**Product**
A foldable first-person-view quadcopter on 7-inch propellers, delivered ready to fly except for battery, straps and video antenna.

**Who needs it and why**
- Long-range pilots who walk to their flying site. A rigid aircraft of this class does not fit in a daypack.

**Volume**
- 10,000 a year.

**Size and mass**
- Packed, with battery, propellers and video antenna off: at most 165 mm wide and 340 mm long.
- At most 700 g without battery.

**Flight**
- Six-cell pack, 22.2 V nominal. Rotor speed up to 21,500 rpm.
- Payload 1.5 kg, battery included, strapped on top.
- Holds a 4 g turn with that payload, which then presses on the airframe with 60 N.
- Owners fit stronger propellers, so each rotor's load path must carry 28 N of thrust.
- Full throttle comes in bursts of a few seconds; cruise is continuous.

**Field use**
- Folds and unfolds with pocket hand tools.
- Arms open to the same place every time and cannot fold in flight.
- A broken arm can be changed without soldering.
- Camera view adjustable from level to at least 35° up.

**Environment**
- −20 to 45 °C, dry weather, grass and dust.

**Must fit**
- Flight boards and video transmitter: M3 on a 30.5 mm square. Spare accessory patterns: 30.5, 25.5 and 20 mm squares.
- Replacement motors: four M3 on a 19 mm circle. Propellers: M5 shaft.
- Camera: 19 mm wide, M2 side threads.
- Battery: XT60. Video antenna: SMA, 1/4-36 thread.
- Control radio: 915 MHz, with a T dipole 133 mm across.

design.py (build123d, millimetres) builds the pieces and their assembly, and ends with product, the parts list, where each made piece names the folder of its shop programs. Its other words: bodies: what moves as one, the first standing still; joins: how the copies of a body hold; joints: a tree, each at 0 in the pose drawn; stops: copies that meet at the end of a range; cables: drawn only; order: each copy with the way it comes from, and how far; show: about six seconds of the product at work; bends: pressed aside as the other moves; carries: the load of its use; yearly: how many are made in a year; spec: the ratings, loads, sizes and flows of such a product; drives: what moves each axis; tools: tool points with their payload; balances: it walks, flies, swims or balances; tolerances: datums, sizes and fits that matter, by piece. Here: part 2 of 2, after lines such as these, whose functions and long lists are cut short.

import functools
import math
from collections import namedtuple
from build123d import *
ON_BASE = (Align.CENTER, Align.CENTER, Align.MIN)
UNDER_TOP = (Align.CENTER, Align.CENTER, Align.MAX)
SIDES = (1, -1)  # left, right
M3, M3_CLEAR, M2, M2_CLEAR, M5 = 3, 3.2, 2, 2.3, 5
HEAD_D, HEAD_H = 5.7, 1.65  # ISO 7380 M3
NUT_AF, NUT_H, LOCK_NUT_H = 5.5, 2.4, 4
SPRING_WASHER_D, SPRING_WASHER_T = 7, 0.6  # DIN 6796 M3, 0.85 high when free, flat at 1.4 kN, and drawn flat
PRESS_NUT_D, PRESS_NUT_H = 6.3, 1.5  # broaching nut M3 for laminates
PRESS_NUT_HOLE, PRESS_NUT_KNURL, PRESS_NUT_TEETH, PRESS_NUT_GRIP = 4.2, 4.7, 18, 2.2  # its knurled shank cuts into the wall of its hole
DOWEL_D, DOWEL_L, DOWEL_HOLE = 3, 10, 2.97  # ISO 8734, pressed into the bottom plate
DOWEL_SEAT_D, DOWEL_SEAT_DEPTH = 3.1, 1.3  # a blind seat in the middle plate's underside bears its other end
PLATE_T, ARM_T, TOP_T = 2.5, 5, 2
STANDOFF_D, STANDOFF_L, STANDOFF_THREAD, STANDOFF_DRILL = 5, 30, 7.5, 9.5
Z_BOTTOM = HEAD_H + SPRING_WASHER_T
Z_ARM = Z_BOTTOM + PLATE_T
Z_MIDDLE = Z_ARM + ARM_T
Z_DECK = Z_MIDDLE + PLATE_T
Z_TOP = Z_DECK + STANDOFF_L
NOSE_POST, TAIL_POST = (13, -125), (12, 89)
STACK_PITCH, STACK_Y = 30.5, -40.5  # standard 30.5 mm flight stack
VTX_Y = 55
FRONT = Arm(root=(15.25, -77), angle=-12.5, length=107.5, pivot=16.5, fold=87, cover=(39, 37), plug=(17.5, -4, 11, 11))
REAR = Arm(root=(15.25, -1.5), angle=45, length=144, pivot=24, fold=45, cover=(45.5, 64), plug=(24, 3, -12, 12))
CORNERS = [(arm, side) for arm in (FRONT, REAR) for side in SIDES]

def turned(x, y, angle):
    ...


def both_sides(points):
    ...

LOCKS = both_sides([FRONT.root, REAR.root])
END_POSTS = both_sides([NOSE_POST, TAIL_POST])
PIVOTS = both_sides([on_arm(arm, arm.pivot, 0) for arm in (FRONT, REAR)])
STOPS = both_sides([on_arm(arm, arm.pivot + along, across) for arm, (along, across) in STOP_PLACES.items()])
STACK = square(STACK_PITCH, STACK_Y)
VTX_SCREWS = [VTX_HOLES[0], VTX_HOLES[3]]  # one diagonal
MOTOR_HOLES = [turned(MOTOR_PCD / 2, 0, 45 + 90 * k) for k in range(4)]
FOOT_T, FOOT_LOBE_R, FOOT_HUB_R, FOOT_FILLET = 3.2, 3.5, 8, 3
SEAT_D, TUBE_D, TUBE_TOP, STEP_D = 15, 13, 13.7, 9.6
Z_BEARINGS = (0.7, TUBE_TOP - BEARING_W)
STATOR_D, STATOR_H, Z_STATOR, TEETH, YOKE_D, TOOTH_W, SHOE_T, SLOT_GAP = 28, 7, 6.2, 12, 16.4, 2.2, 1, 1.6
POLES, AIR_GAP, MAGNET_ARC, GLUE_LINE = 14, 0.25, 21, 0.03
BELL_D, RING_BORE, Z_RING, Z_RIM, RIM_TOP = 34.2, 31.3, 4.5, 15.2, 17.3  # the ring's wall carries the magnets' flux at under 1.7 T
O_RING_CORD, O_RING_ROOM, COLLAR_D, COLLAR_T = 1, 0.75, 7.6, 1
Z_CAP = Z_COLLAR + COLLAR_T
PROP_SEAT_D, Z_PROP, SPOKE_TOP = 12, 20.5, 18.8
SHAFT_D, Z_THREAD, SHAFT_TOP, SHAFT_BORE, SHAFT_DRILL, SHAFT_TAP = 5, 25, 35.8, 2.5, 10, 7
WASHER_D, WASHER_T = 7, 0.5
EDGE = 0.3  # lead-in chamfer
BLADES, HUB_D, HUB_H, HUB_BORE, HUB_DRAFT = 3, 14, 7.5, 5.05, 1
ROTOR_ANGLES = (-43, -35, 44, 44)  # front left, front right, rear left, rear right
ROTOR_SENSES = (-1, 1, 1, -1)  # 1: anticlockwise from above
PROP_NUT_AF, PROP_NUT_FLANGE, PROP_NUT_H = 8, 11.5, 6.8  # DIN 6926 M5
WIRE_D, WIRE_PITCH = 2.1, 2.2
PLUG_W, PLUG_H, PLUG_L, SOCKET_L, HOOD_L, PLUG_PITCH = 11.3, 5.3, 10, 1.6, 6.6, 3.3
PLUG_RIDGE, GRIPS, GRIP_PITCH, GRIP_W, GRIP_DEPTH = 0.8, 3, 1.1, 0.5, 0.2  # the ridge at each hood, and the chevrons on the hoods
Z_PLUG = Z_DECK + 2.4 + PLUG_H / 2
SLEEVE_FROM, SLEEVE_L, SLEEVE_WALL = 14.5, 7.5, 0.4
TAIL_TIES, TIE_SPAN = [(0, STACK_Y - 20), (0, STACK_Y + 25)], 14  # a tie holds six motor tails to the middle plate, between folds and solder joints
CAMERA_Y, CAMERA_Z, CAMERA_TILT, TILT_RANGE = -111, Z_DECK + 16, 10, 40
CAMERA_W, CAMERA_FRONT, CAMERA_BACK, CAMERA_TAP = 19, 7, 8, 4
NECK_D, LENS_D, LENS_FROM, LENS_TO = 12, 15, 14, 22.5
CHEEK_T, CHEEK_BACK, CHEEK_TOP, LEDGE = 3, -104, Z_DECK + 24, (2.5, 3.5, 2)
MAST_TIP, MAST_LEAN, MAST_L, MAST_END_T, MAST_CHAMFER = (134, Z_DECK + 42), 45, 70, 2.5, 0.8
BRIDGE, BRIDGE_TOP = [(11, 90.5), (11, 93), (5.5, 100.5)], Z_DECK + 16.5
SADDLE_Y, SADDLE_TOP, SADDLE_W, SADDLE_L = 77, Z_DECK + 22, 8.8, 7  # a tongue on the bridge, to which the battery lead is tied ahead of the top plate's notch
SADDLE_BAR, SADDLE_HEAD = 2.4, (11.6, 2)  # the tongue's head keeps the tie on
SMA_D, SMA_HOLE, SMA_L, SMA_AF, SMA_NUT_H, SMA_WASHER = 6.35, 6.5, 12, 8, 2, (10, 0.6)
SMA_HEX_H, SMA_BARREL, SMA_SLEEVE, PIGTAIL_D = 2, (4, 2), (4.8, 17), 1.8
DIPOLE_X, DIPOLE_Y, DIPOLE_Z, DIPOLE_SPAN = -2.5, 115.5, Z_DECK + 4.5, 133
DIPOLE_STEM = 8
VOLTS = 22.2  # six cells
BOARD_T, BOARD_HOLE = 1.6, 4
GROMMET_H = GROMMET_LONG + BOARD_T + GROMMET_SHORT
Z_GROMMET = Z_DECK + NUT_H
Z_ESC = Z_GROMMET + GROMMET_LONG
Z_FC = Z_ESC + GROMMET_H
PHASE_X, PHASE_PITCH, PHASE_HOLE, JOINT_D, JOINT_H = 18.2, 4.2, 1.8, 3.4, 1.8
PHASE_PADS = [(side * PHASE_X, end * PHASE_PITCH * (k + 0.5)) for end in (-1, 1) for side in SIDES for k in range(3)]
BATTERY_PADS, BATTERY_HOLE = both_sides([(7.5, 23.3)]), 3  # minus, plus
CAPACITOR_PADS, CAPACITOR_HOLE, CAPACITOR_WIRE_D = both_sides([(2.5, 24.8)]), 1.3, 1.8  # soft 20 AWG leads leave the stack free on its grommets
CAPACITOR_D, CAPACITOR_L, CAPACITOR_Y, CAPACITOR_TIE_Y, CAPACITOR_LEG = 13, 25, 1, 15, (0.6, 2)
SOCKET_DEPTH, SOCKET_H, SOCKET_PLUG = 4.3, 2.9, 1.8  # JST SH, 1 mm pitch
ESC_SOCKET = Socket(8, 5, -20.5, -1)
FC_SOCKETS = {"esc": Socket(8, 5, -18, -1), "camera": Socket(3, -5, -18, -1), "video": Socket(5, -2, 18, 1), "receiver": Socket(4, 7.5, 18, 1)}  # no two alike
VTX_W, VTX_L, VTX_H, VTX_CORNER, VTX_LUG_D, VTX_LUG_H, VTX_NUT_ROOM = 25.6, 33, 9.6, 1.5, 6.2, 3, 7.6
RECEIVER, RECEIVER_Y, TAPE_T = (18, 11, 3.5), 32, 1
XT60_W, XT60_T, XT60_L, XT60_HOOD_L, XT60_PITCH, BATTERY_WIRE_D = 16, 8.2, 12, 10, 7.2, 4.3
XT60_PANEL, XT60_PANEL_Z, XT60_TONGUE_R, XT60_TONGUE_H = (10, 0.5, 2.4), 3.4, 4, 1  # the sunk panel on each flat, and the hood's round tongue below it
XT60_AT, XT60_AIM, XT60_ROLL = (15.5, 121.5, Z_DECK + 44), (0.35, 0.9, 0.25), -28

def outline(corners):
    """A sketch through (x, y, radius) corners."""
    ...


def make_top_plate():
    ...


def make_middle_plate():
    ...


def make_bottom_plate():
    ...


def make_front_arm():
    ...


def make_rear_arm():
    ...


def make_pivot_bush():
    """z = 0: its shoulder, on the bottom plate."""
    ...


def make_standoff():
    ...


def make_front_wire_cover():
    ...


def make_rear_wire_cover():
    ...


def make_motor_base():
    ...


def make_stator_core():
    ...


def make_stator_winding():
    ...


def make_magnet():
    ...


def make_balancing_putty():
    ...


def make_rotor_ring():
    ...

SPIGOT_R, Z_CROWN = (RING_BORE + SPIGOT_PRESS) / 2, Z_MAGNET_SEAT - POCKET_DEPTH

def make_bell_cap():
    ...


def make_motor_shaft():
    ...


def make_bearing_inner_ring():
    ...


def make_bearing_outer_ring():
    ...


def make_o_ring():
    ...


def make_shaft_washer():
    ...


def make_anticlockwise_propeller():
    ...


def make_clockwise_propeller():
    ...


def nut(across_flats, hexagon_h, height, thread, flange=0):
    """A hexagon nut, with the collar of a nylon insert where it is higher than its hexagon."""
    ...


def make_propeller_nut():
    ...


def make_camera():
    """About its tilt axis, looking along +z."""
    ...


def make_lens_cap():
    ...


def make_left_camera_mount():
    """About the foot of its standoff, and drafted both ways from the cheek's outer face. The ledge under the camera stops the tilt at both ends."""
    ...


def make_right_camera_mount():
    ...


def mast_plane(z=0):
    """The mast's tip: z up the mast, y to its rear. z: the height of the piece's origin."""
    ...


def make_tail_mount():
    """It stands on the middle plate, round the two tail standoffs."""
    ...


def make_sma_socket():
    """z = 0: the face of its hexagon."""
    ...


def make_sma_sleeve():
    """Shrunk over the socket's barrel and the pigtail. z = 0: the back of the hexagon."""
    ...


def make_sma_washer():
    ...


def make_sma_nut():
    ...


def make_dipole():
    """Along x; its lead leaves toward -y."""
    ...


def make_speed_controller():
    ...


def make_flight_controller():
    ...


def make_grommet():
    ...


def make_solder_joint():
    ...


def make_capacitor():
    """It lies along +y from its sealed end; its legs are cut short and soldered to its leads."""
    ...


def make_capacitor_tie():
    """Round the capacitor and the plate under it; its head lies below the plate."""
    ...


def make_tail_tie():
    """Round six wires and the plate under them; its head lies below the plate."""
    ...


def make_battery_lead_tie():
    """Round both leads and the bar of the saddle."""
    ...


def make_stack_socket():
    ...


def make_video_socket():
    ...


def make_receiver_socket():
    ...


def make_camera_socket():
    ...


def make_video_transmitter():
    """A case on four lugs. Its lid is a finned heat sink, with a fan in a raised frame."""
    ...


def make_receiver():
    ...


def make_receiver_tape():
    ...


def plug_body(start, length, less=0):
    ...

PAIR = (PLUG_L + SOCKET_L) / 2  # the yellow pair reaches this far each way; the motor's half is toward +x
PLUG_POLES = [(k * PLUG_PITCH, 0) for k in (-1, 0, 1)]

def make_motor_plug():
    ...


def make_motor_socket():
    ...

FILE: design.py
def make_plug_hood():
    with BuildPart() as hood:
        add(plug_body(PAIR, HOOD_L))
        chamfer(hood.edges().group_by(Axis.X)[-1], 0.4)
        add(plug_body(PAIR, 2, 1.4), mode=Mode.SUBTRACT)
        with BuildSketch(Plane.YZ.offset(PAIR)), Locations(*PLUG_POLES):
            Circle(WIRE_D / 2 + 0.2)
        extrude(amount=HOOD_L, mode=Mode.SUBTRACT)
        with BuildSketch(*[Plane.XY.offset(way * PLUG_H / 2) for way in (1, -1)]), Locations((PAIR + HOOD_L / 2 - 0.4, 0)), GridLocations(GRIP_PITCH, 0, GRIPS, 1):
            Polygon((0, -3), (GRIP_W, -3), (GRIP_W + 0.8, 0), (GRIP_W, 3), (0, 3), (0.8, 0), align=None)
        extrude(amount=GRIP_DEPTH, both=True, mode=Mode.SUBTRACT)
    return hood.part


def make_lead_sleeve():
    width, height = 2 * WIRE_PITCH + WIRE_D + 0.1, WIRE_D + 0.1
    with BuildPart() as sleeve:
        with BuildSketch(Plane.YZ), Locations((0, height / 2 + SLEEVE_WALL)):
            SlotOverall(width + 2 * SLEEVE_WALL, height + 2 * SLEEVE_WALL)
            SlotOverall(width, height, mode=Mode.SUBTRACT)
        extrude(amount=SLEEVE_L)
    return sleeve.part


def xt60_section(less=0):
    """As the XT60 is keyed: plus at the square end (+x), minus at the bevelled one."""
    w, t, cut = XT60_W / 2 - less, XT60_T / 2 - less, 2.6 - less / 2
    return outline([(w, t, 0.5), (cut - w, t, 0.5), (-w, t - cut, 0.5), (-w, cut - t, 0.5), (cut - w, -t, 0.5), (w, -t, 0.5)])


XT60_POLES = both_sides([(XT60_PITCH / 2, 0)])


def xt60_tongues(thickness):
    """The hood's two tongues, where they reach into the plug's flange."""
    with BuildPart() as tongues:
        with BuildSketch(Plane.XZ):
            with Locations((0, XT60_TONGUE_H - XT60_TONGUE_R)):
                Circle(XT60_TONGUE_R)
            split(bisect_by=Plane.XZ, keep=Keep.BOTTOM)
        extrude(amount=thickness / 2, both=True)
        Box(XT60_W, XT60_T - 2, XT60_L, mode=Mode.SUBTRACT)
    return tongues.part


def make_battery_plug():
    """XT60 male; its mouth is toward +z."""
    with BuildPart() as plug:
        extrude(xt60_section(0.2), XT60_L)
        extrude(xt60_section(-0.2), 1.2)
        with BuildSketch(Plane.XZ), Locations((0, XT60_TONGUE_H - XT60_TONGUE_R)):  # the flange arches over the tongues
            Circle(XT60_TONGUE_R + 0.7)
        extrude(amount=XT60_T / 2 + 0.2, both=True)
        split(bisect_by=Plane.XY)
        add(xt60_tongues(2 * XT60_T), mode=Mode.SUBTRACT)
        with Locations(*[(0, way * (XT60_T / 2 - 0.2), XT60_PANEL_Z) for way in (1, -1)]):
            Box(*XT60_PANEL, mode=Mode.SUBTRACT)
        extrude(xt60_section(1), -2)
        with BuildSketch(Plane.XY.offset(XT60_L)):
            add(xt60_section(1))
            with Locations(*XT60_POLES):
                Circle(1.75, mode=Mode.SUBTRACT)
        extrude(amount=-8, mode=Mode.SUBTRACT)
    return plug.part


def make_battery_plug_hood():
    with BuildPart() as hood:
        with BuildSketch():
            RectangleRounded(XT60_W - 0.4, XT60_T - 0.4, 1.5)
        with BuildSketch(Plane.XY.offset(-XT60_HOOD_L)):
            RectangleRounded(XT60_W - 2, XT60_T - 1.6, 1.5)
        loft()
        add(xt60_tongues(XT60_T - 0.4))
        extrude(xt60_section(1), -2, mode=Mode.SUBTRACT)
        with Locations(*XT60_POLES):
            Cylinder(BATTERY_WIRE_D / 2 + 0.2, XT60_HOOD_L, align=UNDER_TOP, mode=Mode.SUBTRACT)
    return hood.part


# ======================================================================== Fasteners
@functools.cache
def button_screw(length):
    with BuildPart() as screw:
        with BuildSketch(Plane.XZ):
            with BuildLine():
                Polyline((1.3, HEAD_H), (0, HEAD_H), (0, -length), (M3 / 2 - 0.35, -length), (M3 / 2, 0.35 - length), (M3 / 2, 0), (HEAD_D / 2, 0), (HEAD_D / 2, 0.25))
                RadiusArc((HEAD_D / 2, 0.25), (1.3, HEAD_H), -3)
            make_face()
        revolve(axis=Axis.Z)
        with BuildSketch(Plane.XY.offset(HEAD_H)):
            RegularPolygon(1, 6, major_radius=False)
        extrude(amount=-1.1, mode=Mode.SUBTRACT)
    return screw.part


def spring_screw(length):
    """A button screw with a captive conical spring washer; z = 0 is the washer's face on the work."""
    with BuildPart() as screw:
        with Locations((0, 0, SPRING_WASHER_T)):
            add(button_screw(length))
        Cylinder(SPRING_WASHER_D / 2, SPRING_WASHER_T, align=ON_BASE)
    return screw.part


def make_camera_screw():
    with BuildPart() as screw:
        Cylinder(2, 1.6, align=ON_BASE)
        fillet(screw.edges().group_by(Axis.Z)[-1], 0.85)
        Cylinder(M2 / 2, 6, align=UNDER_TOP)
        with Locations((0, 0, 1.6)), PolarLocations(0, 2, angular_range=180):
            Box(2, 0.5, 1, align=UNDER_TOP, mode=Mode.SUBTRACT)
    return screw.part


def make_press_nut():
    with BuildPart() as press_nut:
        Cylinder(PRESS_NUT_D / 2, PRESS_NUT_H, align=ON_BASE)
        with BuildSketch():
            Polygon(*[turned((PRESS_NUT_KNURL if k % 2 else PRESS_NUT_HOLE - 0.1) / 2, 0, 180 * k / PRESS_NUT_TEETH) for k in range(2 * PRESS_NUT_TEETH)], align=None)
        extrude(amount=-PRESS_NUT_GRIP)
        Cylinder(M3 / 2, 2 * PLATE_T, mode=Mode.SUBTRACT)
    return press_nut.part


def make_stop_dowel():
    with BuildPart() as dowel:
        Cylinder(DOWEL_D / 2, DOWEL_L, align=ON_BASE)
        chamfer(dowel.edges().filter_by(GeomType.CIRCLE), EDGE)
    return dowel.part


# ======================================================================== Places
def arm_place(arm, side, z=Z_MIDDLE):
    return Location((side * arm.root[0], arm.root[1], z), (0, 0, 90 - side * (90 - arm.angle)))


def plug_place(arm, side):
    along, across, yaw, dip = arm.plug
    return arm_place(arm, side, Z_PLUG) * Pos(along, side * across, 0) * Rot(Z=side * yaw) * Rot(Y=dip)


def socket_place(socket, z):
    return Location((socket.x, STACK_Y + socket.y, z + BOARD_T), (0, 0, 90 - 90 * socket.facing))


def from_below(x, y, z):
    return Location((x, y, z), (180, 0, 0))


MOTORS = [arm_place(arm, side) * Pos(arm.length, 0, 0) for arm, side in CORNERS]
ROTORS = [Location(motor.position, (0, 0, angle)) for motor, angle in zip(MOTORS, ROTOR_ANGLES)]
PLUGS = [plug_place(arm, side) for arm, side in CORNERS]
CAMERA = Location((0, CAMERA_Y, CAMERA_Z), (90 - CAMERA_TILT, 0, 0))
MAST = mast_plane().location
XT60 = Plane(XT60_AT, x_dir=Vector(XT60_AIM).cross(Vector(0, 0, 1)), z_dir=XT60_AIM).location * Rot(0, 0, XT60_ROLL)

if __name__ == "__main__":
    front_arm, rear_arm, standoff, bush, dowel, press_nut = make_front_arm(), make_rear_arm(), make_standoff(), make_pivot_bush(), make_stop_dowel(), make_press_nut()
    front_cover, rear_cover, sleeve = make_front_wire_cover(), make_rear_wire_cover(), make_lead_sleeve()
    base, core, winding, magnet, rotor_ring, bell_cap = make_motor_base(), make_stator_core(), make_stator_winding(), make_magnet(), make_rotor_ring(), make_bell_cap()
    shaft, inner_ring, outer_ring, o_ring, washer = make_motor_shaft(), make_bearing_inner_ring(), make_bearing_outer_ring(), make_o_ring(), make_shaft_washer()
    clockwise, anticlockwise, propeller_nut = make_clockwise_propeller(), make_anticlockwise_propeller(), make_propeller_nut()
    plug, socket, hood, joint, grommet = make_motor_plug(), make_motor_socket(), make_plug_hood(), make_solder_joint(), make_grommet()
    plain_nut, lock_nut, camera_screw = nut(NUT_AF, NUT_H, NUT_H, M3), nut(NUT_AF, NUT_H, LOCK_NUT_H, M3), make_camera_screw()
    pivot_screw, lock_screw, stack_socket, putty, tail_tie = spring_screw(12), spring_screw(16), make_stack_socket(), make_balancing_putty(), make_tail_tie()
    assembly = Compound(children=[
        Pos(0, 0, Z_BOTTOM) * make_bottom_plate(),  # Bottom plate-1
        Pos(0, 0, Z_MIDDLE) * make_middle_plate(),  # Middle plate-1
        Pos(0, 0, Z_TOP) * make_top_plate(),  # Top plate-1
        *[Pos(x, y, Z_DECK) * standoff for x, y in LOCKS + END_POSTS],  # Standoff
        *[Pos(x, y, Z_TOP + TOP_T) * button_screw(6) for x, y in LOCKS + END_POSTS],  # Top screw, nylon patch
        *[from_below(x, y, Z_MIDDLE) * button_screw(8) for x, y in END_POSTS],  # Standoff screw, nylon patch
        *[from_below(x, y, Z_BOTTOM) * pivot_screw for x, y in PIVOTS],  # Pivot screw, thread lock
        *[Pos(x, y, Z_ARM) * bush for x, y in PIVOTS],  # Pivot bush
        *[Pos(x, y, Z_MIDDLE + DOWEL_SEAT_DEPTH - 0.2 - DOWEL_L) * dowel for x, y in STOPS],  # Stop dowel
        *[from_below(x, y, Z_BOTTOM) * lock_screw for x, y in LOCKS],  # Lock screw
        *[Pos(x, y, Z_DECK) * press_nut for x, y in PIVOTS],  # Press nut
        *[arm_place(FRONT, side, Z_ARM) * front_arm for side in SIDES],  # Front arm
        *[arm_place(REAR, side, Z_ARM) * rear_arm for side in SIDES],  # Rear arm
        *[arm_place(FRONT, side) * Pos(FRONT.cover[0], 0, 0) * front_cover for side in SIDES],  # Front wire cover
        *[arm_place(REAR, side) * Pos(REAR.cover[0], 0, 0) * rear_cover for side in SIDES],  # Rear wire cover
        *[motor * Pos(-SLEEVE_FROM - SLEEVE_L, 0, 0) * sleeve for motor in MOTORS],  # Lead sleeve
        *[place * plug for place in PLUGS],  # Motor plug
        *[place * socket for place in PLUGS],  # Motor socket
        *[place * Rot(0, 0, turn) * hood for place in PLUGS for turn in (0, 180)],  # Plug hood
        *[Pos(x, y, Z_MIDDLE) * tail_tie for x, y in TAIL_TIES],  # Tail tie
        *[motor * base for motor in MOTORS],  # Motor base
        *[motor * from_below(x, y, -ARM_T) * button_screw(8) for motor in MOTORS for x, y in MOTOR_HOLES],  # Motor screw, thread lock
        *[motor * core for motor in MOTORS],  # Stator core
        *[motor * winding for motor in MOTORS],  # Stator winding
        *[motor * Pos(0, 0, z) * outer_ring for motor in MOTORS for z in Z_BEARINGS],  # Bearing outer ring
        *[rotor * Pos(0, 0, z) * inner_ring for rotor in ROTORS for z in Z_BEARINGS],  # Bearing inner ring
        *[rotor * shaft for rotor in ROTORS],  # Motor shaft
        *[rotor * bell_cap for rotor in ROTORS],  # Bell cap
        *[rotor * rotor_ring for rotor in ROTORS],  # Rotor ring
        *[rotor * Rot(0, 0, 360 * k / POLES - MAGNET_ARC / 2) * magnet for rotor in ROTORS for k in range(POLES)],  # Rotor magnet
        *[rotor * putty for rotor in ROTORS],  # Balancing putty
        *[rotor * Pos(0, 0, TUBE_TOP + O_RING_ROOM / 2) * o_ring for rotor in ROTORS],  # Preload ring
        *[rotor * Pos(0, 0, Z_BEARINGS[0] - WASHER_T) * washer for rotor in ROTORS],  # Shaft washer
        *[rotor * from_below(0, 0, Z_BEARINGS[0] - WASHER_T) * button_screw(6) for rotor in ROTORS],  # Shaft screw, thread lock
        *[rotor * Pos(0, 0, Z_PROP) * clockwise for rotor, sense in zip(ROTORS, ROTOR_SENSES) if sense < 0],  # Clockwise propeller
        *[rotor * Pos(0, 0, Z_PROP) * anticlockwise for rotor, sense in zip(ROTORS, ROTOR_SENSES) if sense > 0],  # Anticlockwise propeller
        *[rotor * Pos(0, 0, Z_PROP + HUB_H) * propeller_nut for rotor in ROTORS],  # Propeller nut
        *[from_below(x, y, Z_MIDDLE) * button_screw(25) for x, y in STACK],  # Stack screw
        *[Pos(x, y, Z_DECK) * plain_nut for x, y in STACK],  # Stack nut
        *[Pos(x, y, Z_GROMMET + level * GROMMET_H) * grommet for level in (0, 1) for x, y in STACK],  # Grommet
        *[Pos(x, y, Z_GROMMET + 2 * GROMMET_H) * lock_nut for x, y in STACK],  # Stack lock nut
        Pos(0, STACK_Y, Z_ESC) * make_speed_controller(),  # Speed controller board-1
        Pos(0, STACK_Y, Z_FC) * make_flight_controller(),  # Flight controller board-1
        *[Pos(x, STACK_Y + y, Z_ESC + BOARD_T) * joint for x, y in PHASE_PADS],  # Phase solder joint
        Pos(0, CAPACITOR_Y, Z_DECK + CAPACITOR_D / 2) * make_capacitor(),  # Capacitor-1
        Pos(0, CAPACITOR_TIE_Y, Z_MIDDLE) * make_capacitor_tie(),  # Capacitor tie-1
        *[socket_place(s, z) * stack_socket for s, z in ((ESC_SOCKET, Z_ESC), (FC_SOCKETS["esc"], Z_FC))],  # Stack socket
        socket_place(FC_SOCKETS["video"], Z_FC) * make_video_socket(),  # Video socket-1
        socket_place(FC_SOCKETS["receiver"], Z_FC) * make_receiver_socket(),  # Receiver socket-1
        socket_place(FC_SOCKETS["camera"], Z_FC) * make_camera_socket(),  # Camera socket-1
        Pos(0, VTX_Y, Z_DECK) * make_video_transmitter(),  # Video transmitter-1
        *[from_below(x, y, Z_MIDDLE) * button_screw(10) for x, y in VTX_SCREWS],  # Transmitter screw
        *[Pos(x, y, Z_DECK + VTX_LUG_H) * lock_nut for x, y in VTX_SCREWS],  # Transmitter lock nut
        Pos(0, RECEIVER_Y, Z_DECK) * make_receiver_tape(),  # Receiver tape-1
        Pos(0, RECEIVER_Y, Z_DECK + TAPE_T) * make_receiver(),  # Receiver-1
        Pos(NOSE_POST[0], NOSE_POST[1], Z_DECK) * make_left_camera_mount(),  # Left camera mount-1
        Pos(-NOSE_POST[0], NOSE_POST[1], Z_DECK) * make_right_camera_mount(),  # Right camera mount-1
        CAMERA * make_camera(),  # Camera-1
        CAMERA * make_lens_cap(),  # Lens cap-1
        *[Location((side * (CAMERA_W / 2 + CHEEK_T), CAMERA_Y, CAMERA_Z), (0, side * 90, 0)) * camera_screw for side in SIDES],  # Camera screw, nylon patch
        Pos(0, 0, Z_DECK) * make_tail_mount(),  # Tail mount-1
        MAST * Pos(0, 0, -MAST_END_T) * make_sma_socket(),  # SMA socket-1
        MAST * Pos(0, 0, -MAST_END_T - SMA_HEX_H) * make_sma_sleeve(),  # SMA sleeve-1
        MAST * make_sma_washer(),  # SMA washer-1
        MAST * Pos(0, 0, SMA_WASHER[1]) * make_sma_nut(),  # SMA nut-1
        Pos(DIPOLE_X, DIPOLE_Y, DIPOLE_Z) * make_dipole(),  # Dipole antenna-1
        XT60 * make_battery_plug(),  # Battery plug-1
        XT60 * make_battery_plug_hood(),  # Battery plug hood-1
        Pos(0, SADDLE_Y, SADDLE_TOP - SADDLE_BAR) * make_battery_lead_tie(),  # Battery lead tie-1
    ])


# ======================================================================== Product
def thread(male, d, pitch, start, end):
    return {"male": male, "d": d, "pitch": pitch, "from": list(start), "to": list(end)}


def spring_screw_entry(length, grams):
    return {"bought": f"button head socket screw M3 x {length}, 10.9, with captive conical spring washer", "material": "alloy steel", "finish": "blackened steel", "grams": grams,
            "threads": [thread(True, M3, 0.5, (0, 0, 0), (0, 0, SPRING_WASHER_T - length))]}


CARBON_SHEET = "carbon-epoxy sheet, T300 3K twill faces on 0/90 plies, 55 GPa and 600 MPa or more"
PLATE_SHEET = {"material": "phenolic laminate", "finish": "#38383a plastic"}
ARM_SHEET = {"material": "aluminium 7075-T6", "finish": "black anodised"}
CAMERA_MOUNT = {"material": "PA6", "finish": "#262628 plastic"}
TAIL_MOUNT = {"material": "TPU", "finish": "#262628 plastic"}  # 95 Shore A
PROPELLER = {"material": "PC", "finish": "#a9a9a7 plastic"}
COVER = {"material": "PVC", "finish": "#8e8e8e plastic"}
STATOR = "wound brushless motor stator 2807, 12 teeth, 1300 KV, 25.2 V 44 A"
MR30 = "MR30 plug pair with hoods, 3 poles, 30 A"
XT60H = "XT60H battery plug with hood, 60 A"
SMA = "SMA bulkhead socket with washer and nut, on an RG178 pigtail"
TIE = {"bought": "cable tie 2.5 x 100, nylon, 80 N", "material": "pa66", "finish": "black plastic", "grams": 0.15, "flexible": True}
BRIGHT, BLACK = {"finish": "stainless steel"}, {"finish": "blackened steel"}

PIECES = {
    "Top plate": {"folder": "top_plate", **PLATE_SHEET},
    "Middle plate": {"folder": "middle_plate", **PLATE_SHEET},
    "Bottom plate": {"folder": "bottom_plate", **PLATE_SHEET},
    "Front arm": {"folder": "front_arm", **ARM_SHEET},
    "Rear arm": {"folder": "rear_arm", **ARM_SHEET},
    "Pivot bush": {"folder": "pivot_bush", "material": "brass C360", "finish": "brass"},
    "Front wire cover": {"folder": "front_wire_cover", **COVER},
    "Rear wire cover": {"folder": "rear_wire_cover", **COVER},
    "Motor base": {"folder": "motor_base", "material": "aluminium 7075-T6", "finish": "black anodised",
                   "threads": [thread(False, M3, 0.5, (x, y, 0), (x, y, FOOT_T)) for x, y in MOTOR_HOLES]},
    "Bell cap": {"folder": "bell_cap", "material": "aluminium 7075-T6", "finish": "black anodised"},
    "Rotor ring": {"folder": "rotor_ring", "material": "mild steel S235", "finish": "#333335 paint"},
    "Motor shaft": {"folder": "motor_shaft", "material": "stainless steel 420", "finish": "stainless steel",
                    "threads": [thread(True, M5, 0.8, (0, 0, Z_THREAD), (0, 0, SHAFT_TOP)), thread(False, M3, 0.5, (0, 0, Z_BEARINGS[0]), (0, 0, Z_BEARINGS[0] + SHAFT_TAP))]},
    "Clockwise propeller": {"folder": "clockwise_propeller", **PROPELLER},
    "Anticlockwise propeller": {"folder": "anticlockwise_propeller", **PROPELLER},
    "Left camera mount": {"folder": "left_camera_mount", **CAMERA_MOUNT},
    "Right camera mount": {"folder": "right_camera_mount", **CAMERA_MOUNT},
    "Tail mount": {"folder": "tail_mount", **TAIL_MOUNT},

    "Speed controller board": {"folder": "speed_controller", "material": "FR4", "finish": "black plastic"},
    "Flight controller board": {"folder": "flight_controller", "material": "FR4", "finish": "black plastic"},
    "Stator core": {"bought": STATOR, "material": "electrical steel", "finish": "#24402a paint", "grams": 12},
    "Stator winding": {"bought": STATOR, "material": "copper", "finish": "#a8482c paint", "grams": 9},
    "Rotor magnet": {"bought": "arc magnet N52H, 7 x 5.5 x 1.4, for a 2807 brushless motor", "material": "NdFeB", "finish": "nickel", "grams": 0.39},
    "Balancing putty": {"bought": "two-part epoxy balancing putty", "material": "epoxy", "finish": "#2f62b5 plastic", "grams": 0.01},
    "Bearing outer ring": {"bought": "BEARING 685"},
    "Bearing inner ring": {"bought": "BEARING 685"},
    "Preload ring": {"bought": "ORING 5x1"},
    "Shaft washer": {"bought": "ISO7089 M3"},
    "Shaft screw, thread lock": {"bought": "ISO7380 M3x6", **BLACK},
    "Motor screw, thread lock": {"bought": "ISO7380 M3x8", **BLACK},
    "Propeller nut": {"bought": "flanged nylon-insert lock nut M5, DIN 6926", "material": "aluminium", "finish": "black anodised", "grams": 0.8,
                      "threads": [thread(False, M5, 0.8, (0, 0, 0), (0, 0, PROP_NUT_H))]},
    "Standoff": {"bought": "round aluminium standoff M3 x 30, 5 across, female-female", "material": "aluminium", "finish": "black anodised", "grams": 1.25,
                 "threads": [thread(False, M3, 0.5, (0, 0, 0), (0, 0, STANDOFF_THREAD)), thread(False, M3, 0.5, (0, 0, STANDOFF_L), (0, 0, STANDOFF_L - STANDOFF_THREAD))]},
    "Top screw, nylon patch": {"bought": "ISO7380 M3x6", **BRIGHT},
    "Standoff screw, nylon patch": {"bought": "ISO7380 M3x8", **BRIGHT},
    "Pivot screw, thread lock": spring_screw_entry(12, 0.9),  # set to 500 N: the fold drags with 1.2 N m, four times the motor's peak torque
    "Lock screw": spring_screw_entry(16, 1.1),  # 1 N m, 1.6 kN, 5.4 deep in its standoff; the washer keeps it tight however often it is undone
    "Stack screw": {"bought": "ISO7380 M3x25", **BLACK},
    "Transmitter screw": {"bought": "ISO7380 M3x10", **BRIGHT},
    "Camera screw, nylon patch": {"bought": "ISO7045 M2x6", **BRIGHT},
    "Press nut": {"bought": "broaching nut M3 for laminates, knurled shank 4.7 x 2.2 for a 4.2 hole", "material": "stainless steel", **BRIGHT, "grams": 0.4,
                  "threads": [thread(False, M3, 0.5, (0, 0, -PRESS_NUT_GRIP), (0, 0, PRESS_NUT_H))]},
    "Stop dowel": {"bought": "hardened dowel pin 3 m6 x 10, steel, ISO 8734", "material": "hardened steel, 60 HRC", "finish": "ground steel", "grams": 0.55},
    "Tail tie": TIE,
    "Capacitor tie": TIE,
    "Battery lead tie": TIE,
    "Stack nut": {"bought": "ISO4032 M3"},
    "Stack lock nut": {"bought": "ISO10511 M3"},
    "Transmitter lock nut": {"bought": "ISO10511 M3", **BRIGHT},
    "Grommet": {"bought": "silicone damping grommet M3 for a 4 mm board hole", "material": "silicone", "finish": "black rubber", "grams": 0.18},
    "Lead sleeve": {"bought": "heat-shrink sleeve 6 mm", "material": "rubber", "finish": "#2c2c2e plastic", "grams": 0.1},
    "Motor plug": {"bought": MR30, "material": "PA6", "finish": "#eebb44 plastic", "grams": 0.9},
    "Motor socket": {"bought": MR30, "material": "PA6", "finish": "#eebb44 plastic", "grams": 0.9},
    "Plug hood": {"bought": MR30, "material": "PA6", "finish": "#55585f plastic", "grams": 0.2},
    "Battery plug": {"bought": XT60H, "material": "PA6", "finish": "#e2ab38 plastic", "grams": 3.5},
    "Battery plug hood": {"bought": XT60H, "material": "PA6", "finish": "#303134 plastic", "grams": 0.7},
    "Phase solder joint": {"bought": "solder Sn96.5Ag3Cu0.5", "material": "tin", "finish": "chrome", "grams": 0.1},
    "Capacitor": {"bought": "low-ESR electrolytic capacitor 1000 uF 50 V, 13 x 25, sleeved", "material": "aluminium", "finish": "black plastic", "grams": 4.6},
    "Stack socket": {"bought": "JST SH socket with plug, 8 poles", "material": "PA6", "finish": "#ddd6c2 plastic", "grams": 0.25},
    "Video socket": {"bought": "JST SH socket with plug, 5 poles", "material": "PA6", "finish": "#ddd6c2 plastic", "grams": 0.18},
    "Receiver socket": {"bought": "JST SH socket with plug, 4 poles", "material": "PA6", "finish": "#ddd6c2 plastic", "grams": 0.15},
    "Camera socket": {"bought": "JST SH socket with plug, 3 poles", "material": "PA6", "finish": "#ddd6c2 plastic", "grams": 0.12},
    "Video transmitter": {"bought": "analogue video transmitter with heat sink and fan, 7 to 28 V, 2.5 W", "material": "aluminium", "finish": "#505155 paint", "grams": 16},  # 2.5 W radiated; it draws about 11 W
    "Receiver": {"bought": "915 MHz radio receiver in a sleeve, 5 V 0.1 A", "material": "FR4", "finish": "black plastic", "grams": 1.5},
    "Receiver tape": {"bought": "double-sided foam tape 1 mm", "material": "foam", "finish": "dark grey plastic", "grams": 0.05},
    "Dipole antenna": {"bought": "915 MHz T dipole antenna", "material": "TPE", "finish": "#262628 plastic", "grams": 3.4},  # stranded wire in a soft jacket
    "SMA socket": {"bought": SMA, "material": "brass", "finish": "gold", "grams": 3, "threads": [thread(True, SMA_D, 0.706, (0, 0, 1), (0, 0, SMA_L))]},
    "SMA sleeve": {"bought": SMA, "material": "rubber", "finish": "#2c2c2e plastic", "grams": 0.2},
    "SMA washer": {"bought": SMA, "material": "brass", "finish": "gold", "grams": 0.2},
    "SMA nut": {"bought": SMA, "material": "brass", "finish": "gold", "grams": 0.4, "threads": [thread(False, SMA_D, 0.706, (0, 0, 0), (0, 0, SMA_NUT_H))]},
    "Camera": {"bought": "micro FPV camera 19 mm, 1500 lines, 5 V 0.2 A", "material": "aluminium", "finish": "black plastic", "grams": 9,
               "threads": [thread(False, M2, 0.4, (side * CAMERA_W / 2, 0, 0), (side * (CAMERA_W / 2 - CAMERA_TAP), 0, 0)) for side in SIDES]},
    "Lens cap": {"bought": "push-on lens cap for a 15 mm lens", "material": "TPE", "finish": "#333335 plastic", "grams": 0.8},
}

NAMES = ["front left", "front right", "rear left", "rear right"]
UP, DOWN = [0, 0, 1], [0, 0, -1]


def copies(piece, count, corner=0):
    """The names of the copies of a piece; of those that belong to one corner, where each corner has that many."""
    return [f"{piece}-{corner * count + k + 1}" for k in range(count)]


def one(piece, corner):
    return f"{piece}-{corner + 1}"


def arm_of(corner):
    return one("Front arm" if corner < 2 else "Rear arm", corner % 2)


def cover_of(corner):
    return one("Front wire cover" if corner < 2 else "Rear wire cover", corner % 2)


def propeller_of(corner):
    return one("Clockwise propeller" if ROTOR_SENSES[corner] < 0 else "Anticlockwise propeller", corner // 2)


def spot(place, *point):
    return [round(v, 3) for v in (place * Pos(*point)).position]


def way(place, *direction):
    return [round(v, 4) for v in (Vector(spot(place, *direction)) - place.position).normalized()]


def via(body, place, point, direction):
    return [body, spot(place, *point), way(place, *direction)]


def parked(corner, angle):
    """The rotor's turn that brings a blade to that angle in plan, mirrored on the right side."""
    side = CORNERS[corner][1]
    return ROTOR_SENSES[corner] * (90 - side * (90 - angle) - ROTOR_ANGLES[corner]) % (360 / BLADES)


def parking(angles):
    return {f"{name} rotor": parked(n, angle) for n, (name, angle) in enumerate(zip(NAMES, angles))}


LOCK_OUT = 28 * 360  # the lock screw leaves its standoff after eleven turns, and is clear of the arm here; once the arm is folded it is run in again, so it isn't lost
PARKED, PARKED_TOGETHER = parking((87, 75, 102, 9)), parking((42, 39, 87, 96))
FOLDED = {f"{name} fold": arm.fold for name, (arm, _) in zip(NAMES, CORNERS)}
PART_FOLDED = dict(zip(FOLDED, (70, 70, 32, 32)))
BODIES, JOINTS, STOP_LIST, DRIVES = {"frame": ["Bottom plate-1"]}, [], [], []
JOINS = []
for n, (name, (arm, side)) in enumerate(zip(NAMES, CORNERS)):
    BODIES[f"{name} arm"] = [arm_of(n), cover_of(n), *[one(piece, n) for piece in ("Lead sleeve", "Motor plug", "Motor socket", "Motor base", "Stator core", "Stator winding")],
                             *copies("Plug hood", 2, n), *copies("Motor screw, thread lock", 4, n), *copies("Bearing outer ring", 2, n)]
    BODIES[f"{name} rotor"] = [propeller_of(n), *[one(piece, n) for piece in ("Motor shaft", "Bell cap", "Rotor ring", "Preload ring", "Shaft washer", "Shaft screw, thread lock", "Propeller nut", "Balancing putty")],
                               *copies("Rotor magnet", POLES, n), *copies("Bearing inner ring", 2, n)]
    BODIES[f"{name} lock screw"] = [one("Lock screw", n)]
    behind = NAMES[2 + n % 2]  # a front arm folds after the one behind it
    first = {f"{name} lock": LOCK_OUT, **PARKED, **({f"{behind} lock": LOCK_OUT, f"{behind} fold": REAR.fold} if arm is FRONT else {})}
    JOINTS += [
        {"name": f"{name} lock", "type": "screw", "on": "frame", "moves": f"{name} lock screw", "at": [*LOCKS[n], Z_BOTTOM], "axis": DOWN, "pitch": 0.5,
         "range": [0, LOCK_OUT], "comes_out": True, "lifted": True},
        {"name": f"{name} fold", "type": "hinge", "on": "frame", "moves": f"{name} arm", "at": [*PIVOTS[n], Z_ARM + ARM_T / 2], "axis": [0, 0, side],
         "range": [0, arm.fold], "after": first, "holds_by": [arm_of(n), "Middle plate-1"], "lifted": True},
        {"name": f"{name} rotor", "type": "hinge", "on": f"{name} arm", "moves": f"{name} rotor", "at": spot(MOTORS[n], 0, 0, Z_STATOR + STATOR_H / 2), "axis": [0, 0, ROTOR_SENSES[n]]}]
    STOP_LIST += [{"joint": f"{name} fold", "at": at, "between": [arm_of(n), one("Stop dowel", n)]} for at in (0, arm.fold)]
    DRIVES.append({"joint": f"{name} rotor", "by": [one("Stator core", n), copies("Rotor magnet", POLES, n)[0]], "rated": 0.15, "peak": 0.3, "speed": 21500 * 6})
    JOINS += [*[[one(piece, n), "Bottom plate-1", "press"] for piece in ("Stop dowel", "Pivot bush")], [one("Press nut", n), "Middle plate-1", "press"], [cover_of(n), arm_of(n), "glue"],
              [one("Stator core", n), one("Motor base", n), "glue"], [one("Motor shaft", n), one("Bell cap", n), "press"], [one("Rotor ring", n), one("Bell cap", n), "press"],
              [one("Balancing putty", n), one("Rotor ring", n), "glue"],
              *[[bearing, one("Motor base", n), "press"] for bearing in copies("Bearing outer ring", 2, n)],
              *[[magnet, one(piece, n), "glue"] for magnet in copies("Rotor magnet", POLES, n) for piece in ("Rotor ring", "Bell cap")]]
BODIES["camera"], BODIES["lens cap"] = ["Camera-1"], ["Lens cap-1"]
TILT = [-CAMERA_TILT, TILT_RANGE - CAMERA_TILT]
JOINTS += [{"name": "camera tilt", "type": "hinge", "on": "frame", "moves": "camera", "at": [0, CAMERA_Y, CAMERA_Z], "axis": [-1, 0, 0], "range": TILT,
            "holds_by": ["Camera-1", "Left camera mount-1"]},
           {"name": "lens cap", "type": "slide", "on": "camera", "moves": "lens cap", "at": spot(CAMERA, 0, 0, LENS_TO), "axis": way(CAMERA, 0, 0, 1), "range": [0, 12], "loose": True}]
BODIES["camera"] += copies("Camera screw, nylon patch", 2)
STOP_LIST += [{"joint": "camera tilt", "at": at, "between": ["Camera-1", "Left camera mount-1"]} for at in TILT]
ESC, FC = "Speed controller board-1", "Flight controller board-1"
FC_SOCKET_COPIES = ["Stack socket-2", "Camera socket-1", "Video socket-1", "Receiver socket-1"]
JOINS += [*[[part, ESC, "solder"] for part in ("Stack socket-1", *copies("Phase solder joint", 12))], *[[part, FC, "solder"] for part in FC_SOCKET_COPIES],
          *[[tie, "Middle plate-1", "tie"] for tie in (*copies("Tail tie", 2), "Capacitor tie-1")], ["Capacitor tie-1", "Capacitor-1", "tie"], ["Battery lead tie-1", "Tail mount-1", "tie"],
          *[[mount, post, "press"] for mount, post in zip(("Left camera mount-1", "Right camera mount-1", "Tail mount-1", "Tail mount-1"), copies("Standoff", 4, 1))],
          ["Receiver tape-1", "Middle plate-1", "glue"], ["Receiver-1", "Receiver tape-1", "glue"], ["Dipole antenna-1", "Tail mount-1", "snap"]]

# The right rear bell brushes the soft whip's tip 5 mm aside as it folds past
BENDS = [["Dipole antenna-1", part] for part in (one("Rotor ring", 3), *copies("Rotor magnet", POLES, 3), one("Stator core", 3), one("Stator winding", 3))]

# Supply rails
#   VBAT 22.2 V (25.2 V full), 50 A lasting and 176 A in bursts: six-cell pack, XT60, 12 AWG leads, speed controller with its shunts (15 mV/A, read to 215 A) and its surge clamp (32.5 V),
#        and the capacitor on two 20 AWG leads. There is no switch and no fuse, as is usual on such aircraft:
#        the flight controller watches the pack's voltage and current, the pilot disarms by radio and pulls the XT60.
#        It reaches the flight controller by the 8-way stack lead (1 A)
#   12 V, 1 A: step-down converter on the flight controller, for the video transmitter (0.9 A), which it keeps from the pack's surges when the motors brake
#   10 V, 0.1 A, and 3.3 V, 0.05 A: regulators on the speed controller, for its gate drivers and processors
#   5 V, 1 A: step-down converter on the flight controller, for camera (0.2 A) and receiver (0.1 A);  3.3 V, 0.2 A: for its processor, gyro and display chip
# Each motor, 20 A lasting (12 A of it from the pack) and 44 A in bursts of a few seconds: its own bridge on the speed controller, three 18 AWG tails, an MR30 pair, three 18 AWG leads.
#        It has no brake or encoder: back-EMF gives the angle. The airstream through the open sides cools the speed controller
# Camera: 3-way lead to the flight controller. Video transmitter: 5-way lead, and RG178 to the SMA socket. Receiver: 4-way lead, and 1.13 coax to the dipole
FRAME = Location()
CABLES = []


def cable(d, finish, *through):
    CABLES.append({"d": d, "finish": finish, "through": list(through)})


def fixed(point, direction):
    return via("frame", FRAME, point, direction)


for n, (name, (arm, side)) in enumerate(zip(NAMES, CORNERS)):
    body, root, (cover_from, cover_l) = f"{name} arm", arm_place(arm, side), arm.cover
    end, turn = -1 if arm is FRONT else 1, PHASE_X - 3.4  # the tails' end of the speed controller, and where they begin to rise to their pads
    for k in (-1, 0, 1):
        across, pole = side * k * WIRE_PITCH, side * k * PLUG_PITCH
        cable(WIRE_D, "black rubber", via(body, MOTORS[n], (-10.5, across, 3.4), (-1, 0, -0.8)),
              via(body, MOTORS[n], (-SLEEVE_FROM - 1, across, 1.5), (-1, 0, 0)), via(body, MOTORS[n], (-SLEEVE_FROM - SLEEVE_L, across, 1.5), (-1, 0, 0)),
              via(body, root, (cover_from + cover_l, across, 1.15), (-1, 0, 0)), via(body, root, (cover_from + 0.5, across, 1.15), (-1, 0, 0)),
              via(body, PLUGS[n], (PAIR + HOOD_L - 1, pole, 0), (-1, 0, 0)), via(body, PLUGS[n], (PAIR + 2, pole, 0), (-1, 0, 0)))
        lane = 1 + k * -end  # 2: the wire next to the standoff
        x, (pad_x, pad_y), (post_x, post_y), out = (lane + 0.5) * WIRE_PITCH, PHASE_PADS[3 * n + lane], arm.root, (2 - lane) * WIRE_PITCH
        if arm is FRONT:  # the tails loop ahead of the standoff, and pay out as the arm folds
            bow = [fixed((side * (post_x - 5 - out), post_y - 7.5 - out, Z_DECK + 15), (-side * 0.4, 0.1, 1)), fixed((side * (x + 2), post_y - 1, Z_DECK + 22), (-side * 0.15, 1, 0)),
                   fixed((side * x, post_y + 6.5, Z_DECK + 11), (0, 0.1, -1))]
        else:
            bow = [fixed((side * (post_x - 6.5 - out / 2), post_y + 1 + out, Z_DECK + 14), (-side * 0.4, -1, -0.1)), fixed((side * x, post_y - 6.5, Z_DECK + 6), (0, -0.7, -1))]
        cable(WIRE_D, "black rubber", via(body, PLUGS[n], (-PAIR - 2, pole, 0), (-1, 0, 0)), via(body, PLUGS[n], (-PAIR - HOOD_L, pole, 0), (-1, 0, 0)), *bow,
              fixed((side * x, TAIL_TIES[n // 2][1], Z_DECK + WIRE_D / 2), (0, -end, 0)), fixed((side * x, STACK_Y + pad_y + end * (turn - x - 1.5), Z_DECK + WIRE_D / 2), (0, -end, 0)),
              fixed((side * turn, STACK_Y + pad_y, Z_DECK + 4.1), (side, 0, 0.45)), fixed((pad_x, STACK_Y + pad_y, Z_ESC - 0.3), (side * 0.6, 0, 1)))
for x, y in CAPACITOR_PADS:
    cable(CAPACITOR_WIRE_D, "black rubber" if x > 0 else "#d8262c plastic", fixed((x, CAPACITOR_Y - 0.5, Z_DECK + CAPACITOR_D / 2), (0, -1, -0.1)),
          fixed((x, STACK_Y + y + 5, Z_DECK + 4.8), (0, -1, 0)), fixed((x, STACK_Y + y, Z_ESC - 0.3), (0, -1, 1.1)))
# The battery leads cross, run close under the top plate, above the transmitter's fan and a folded blade, and are tied to the saddle; from there they rise through the notch without touching it
Z_LEAD, Z_RUN = SADDLE_TOP + BATTERY_WIRE_D / 2, Z_TOP - BATTERY_WIRE_D / 2 - 0.1
BATTERY_RUNS = [[fixed((2, -6, 31.5), (-1, 1, 0.6)), fixed((-8, 2, 35), (-0.8, 1, 0.5)), fixed((-12, 15, Z_RUN), (0, 1, 0)), fixed((-12, 52, Z_RUN), (0, 1, 0))],
                [fixed((-7.5, 3, Z_RUN), (0, 1, 0)), fixed((-7.5, 52, Z_RUN), (0, 1, 0))]]
for (pad_x, pad_y), (pole, _), finish, run, side in zip(BATTERY_PADS, XT60_POLES[::-1], ("black rubber", "#d8262c plastic"), BATTERY_RUNS, (-1, 1)):
    x = side * SADDLE_W / 4
    cable(BATTERY_WIRE_D, finish, fixed((pad_x, STACK_Y + pad_y, Z_ESC + BOARD_T), (0, 0.8, 1)), *run, fixed((x, SADDLE_Y, Z_LEAD), (0, 1, 0)),
          fixed((x + 1, TAIL_POST[1] + 1, Z_TOP), (0.15, 1, 1)), via("frame", XT60, (pole, 0, -XT60_HOOD_L), (0, 0, 1)), via("frame", XT60, (pole, 0, -2), (0, 0, 1)))


def at_socket(socket, z, pin, way_out):
    return via("frame", socket_place(socket, z), (pin - (socket.poles - 1) / 2, SOCKET_PLUG, SOCKET_H / 2), (0, way_out, 0))


LEAD_D, COLOURS = 0.8, ("#d8262c plastic", "black plastic", "#e0cb3c plastic", "white plastic")
for pin in range(ESC_SOCKET.poles):
    cable(LEAD_D, COLOURS[min(pin, 3)], at_socket(ESC_SOCKET, Z_ESC, pin, 1), fixed((ESC_SOCKET.x + 3.5 - pin, STACK_Y - 27, (Z_ESC + Z_FC) / 2 + 3), UP), at_socket(FC_SOCKETS["esc"], Z_FC, pin, -1))
for pin in range(3):
    cable(LEAD_D, COLOURS[pin], at_socket(FC_SOCKETS["camera"], Z_FC, pin, 1), fixed((-15.5 - pin, -68.5, 27 + pin), (-0.1, -1, -0.4)), fixed((-5 - pin, -80, 25 + pin), (0.5, -1, 0)),
          via("camera", CAMERA, (1 - pin, 4, -CAMERA_BACK), (0, 0, 1)))
Z_OVER = Z_DECK + CAPACITOR_D + 2  # over the capacitor and its tie
for pin, colour in enumerate((0, 1, 2, 1, 3)):
    cable(LEAD_D, COLOURS[colour], at_socket(FC_SOCKETS["video"], Z_FC, pin, 1), fixed((pin - 4, 0, Z_OVER), (0, 1, 0)), fixed((pin - 4, CAPACITOR_Y + CAPACITOR_L - 2, Z_OVER), (0, 1, -0.1)),
          fixed((pin - 4, VTX_Y - VTX_L / 2, Z_DECK + 6), (0, 1, -0.4)))
for pin in range(4):
    cable(LEAD_D, COLOURS[pin], at_socket(FC_SOCKETS["receiver"], Z_FC, pin, 1), fixed((pin + 1, -11, Z_OVER + 1), (0, 1, -0.2)), fixed((pin + 1, CAPACITOR_Y + CAPACITOR_L - 2, Z_OVER), (0, 1, -0.1)),
          fixed((pin + 1, RECEIVER_Y, Z_DECK + TAPE_T + RECEIVER[2]), (0, 0.2, -1)))
cable(PIGTAIL_D, "black plastic", fixed((0, VTX_Y + VTX_L / 2, Z_DECK + 3), (0, 1, 0)), fixed((0.8, BRIDGE[0][1], Z_DECK + 2), (0, 1, 0.1)), via("frame", MAST, (0, 0, -46), (0, 0, 1)),
      via("frame", MAST, (0, 0, -MAST_END_T - 4), (0, 0, 1)))
cable(1.2, "black plastic", fixed((-RECEIVER[0] / 2, RECEIVER_Y, Z_DECK + 3), (-1, 0.4, 0.4)), fixed((-13.6, 39, Z_DECK + 5), (-0.1, 1, 0.1)), fixed((-14, 55, Z_DECK + 5), (0, 1, 0.1)),
      fixed((-13.4, 69, Z_DECK + 8.6), (0.2, 1, 0.05)), fixed((-1.6, 87, Z_DECK + 2), (0.1, 1, -0.1)), fixed((-1.6, 99, Z_DECK + 1.5), (-0.1, 1, 0.1)),
      fixed((DIPOLE_X, DIPOLE_Y - DIPOLE_STEM, DIPOLE_Z), (0, 1, 0.2)))


def put(names, direction=UP, travel=40):
    return {"put": [names] if isinstance(names, str) else names, "from": list(direction), "travel": travel}


def motor_steps(n):
    (lower, upper), (lower_inner, upper_inner) = copies("Bearing outer ring", 2, n), copies("Bearing inner ring", 2, n)
    return [{"group": f"bell {n + 1}", "steps": [{"put": [one("Bell cap", n)]}, put(one("Motor shaft", n), DOWN), put(one("Rotor ring", n), DOWN),
                                               put(copies("Rotor magnet", POLES, n), DOWN), put(one("Balancing putty", n), DOWN),  # on the balancing machine
                                               put(one("Preload ring", n), DOWN)]},
            {"group": f"motor {n + 1}", "steps": [{"put": [one("Motor base", n)]}, put([lower, lower_inner], DOWN), put([upper, upper_inner]), put([one("Stator core", n), one("Stator winding", n)]),
                                                put(f"@bell {n + 1}"), put(one("Shaft washer", n), DOWN), put(one("Shaft screw, thread lock", n), DOWN)]}]


ORDER = [
    {"group": "deck", "steps": [{"put": ["Middle plate-1"]}, put(copies("Press nut", 4)), put(copies("Stack screw", 4), DOWN), put(copies("Stack nut", 4)),
                                put("Video transmitter-1"), put(copies("Transmitter screw", 2), DOWN), put(copies("Transmitter lock nut", 2))]},
    {"put": ["Bottom plate-1"]}, put(copies("Stop dowel", 4)), put(copies("Pivot bush", 4)), put([arm_of(n) for n in range(4)]), put("@deck"),
    put(copies("Pivot screw, thread lock", 4), DOWN), put(copies("Standoff", 8)), put(copies("Lock screw", 4), DOWN), put(copies("Standoff screw, nylon patch", 4), DOWN),
    *[step for n in range(4) for step in motor_steps(n)],
    put(copies("Lead sleeve", 4)), *[put(f"@motor {n + 1}") for n in range(4)], put(copies("Motor screw, thread lock", 16), DOWN), put([cover_of(n) for n in range(4)]),
    # The twelve tails and the leads of battery and capacitor are soldered to the speed controller on the bench, and go in with it; the motors are then plugged on
    {"group": "speed controller", "steps": [{"put": [ESC]}, put("Stack socket-1"), put(copies("Phase solder joint", 12)), put(copies("Grommet", 4), DOWN)]},
    put("@speed controller"), put("Capacitor-1"), {"put": [*copies("Tail tie", 2), "Capacitor tie-1"], "in_place": "tied"},
    *[put([one("Motor plug", n), one("Motor socket", n), *copies("Plug hood", 2, n)]) for n in range(4)],
    {"group": "flight controller", "steps": [{"put": [FC]}, put(FC_SOCKET_COPIES), put(copies("Grommet", 4, 1), DOWN)]},
    put("@flight controller"), put(copies("Stack lock nut", 4)), put("Receiver tape-1"), put("Receiver-1"),
    {"group": "nose", "steps": [{"put": ["Camera-1"]}, put("Left camera mount-1", (1, 0, 0)), put("Right camera mount-1", (-1, 0, 0)), put("Camera screw, nylon patch-1", (1, 0, 0)), put("Camera screw, nylon patch-2", (-1, 0, 0))]},
    put("@nose"),
    {"group": "tail", "steps": [{"put": ["Tail mount-1"]}, put(["SMA socket-1", "SMA sleeve-1"], way(MAST, 0, 0, -1), 80), put("SMA washer-1", way(MAST, 0, 0, 1)), put("SMA nut-1", way(MAST, 0, 0, 1))]},
    put("@tail"), put("Dipole antenna-1", DOWN), put(["Battery plug-1", "Battery plug hood-1"]), {"put": ["Battery lead tie-1"], "in_place": "tied"},
    put("Top plate-1"), put(copies("Top screw, nylon patch", 8)),
    put([propeller_of(n) for n in range(4)]), put(copies("Propeller nut", 4)), put("Lens cap-1", way(CAMERA, 0, 0, 1))]

LOOSE, TIGHT = ({f"{name} lock": turn for name in NAMES} for turn in (LOCK_OUT, 0))
SHOW = [{"move": {**LOOSE, **PARKED_TOGETHER}, "seconds": 0.6}, {"move": PART_FOLDED, "seconds": 1.4}, {"move": dict.fromkeys(FOLDED, 0), "seconds": 1.2},
        {"move": {**TIGHT, "camera tilt": 20}, "seconds": 0.6}, {"move": {f"{name} rotor": 2160 for name in NAMES}, "seconds": 2.6, "steady": True}]

# The ring sits on its spigot 0.014 to 0.046 tight, and runs true to the shaft's bore, which is cut in the same chucking
TOLERANCES = {"Bell cap": {"datums": [[COLLAR_D / 2 - EDGE, 0, Z_CAP], [0, 0, Z_PROP - 1]], "features": [{"at": [SPIGOT_R, 0, Z_RIM - 1], "size": "js6", "position": 0.02}]},
              "Rotor ring": {"datums": [[BELL_D / 2 - EDGE, 0, Z_RIM], [RING_BORE / 2, 0, Z_RIM - 1]], "features": [{"at": [RING_BORE / 2, 0, Z_RIM - 1], "size": "JS6"}]}}

product = {
    "name": "Inch foldable FPV quadcopter", "yearly": 10000, "pieces": PIECES, "bodies": BODIES, "joins": JOINS, "joints": JOINTS, "stops": STOP_LIST,
    "bends": BENDS, "tolerances": TOLERANCES, "drives": DRIVES, "balances": True, "cables": CABLES, "order": ORDER, "show": SHOW,
    "tools": [{"on": "Top plate-1", "at": [0, -10, Z_TOP + TOP_T], "payload_kg": 1.5}],  # battery and load, strapped on the top plate
    "carries": [{"on": ["Top plate-1"], "newtons": 60}],  # that load in a turn at 4 g
    "spec": {"grams": 550, "volts": VOLTS, "celsius": [-20, 45], "rpm": 21500,
             "loads": [{"on": one("Motor base", n), "newtons": 28, "way": UP, "at": spot(MOTORS[n], 0, 0, FOOT_T)} for n in range(4)]},  # full thrust
}
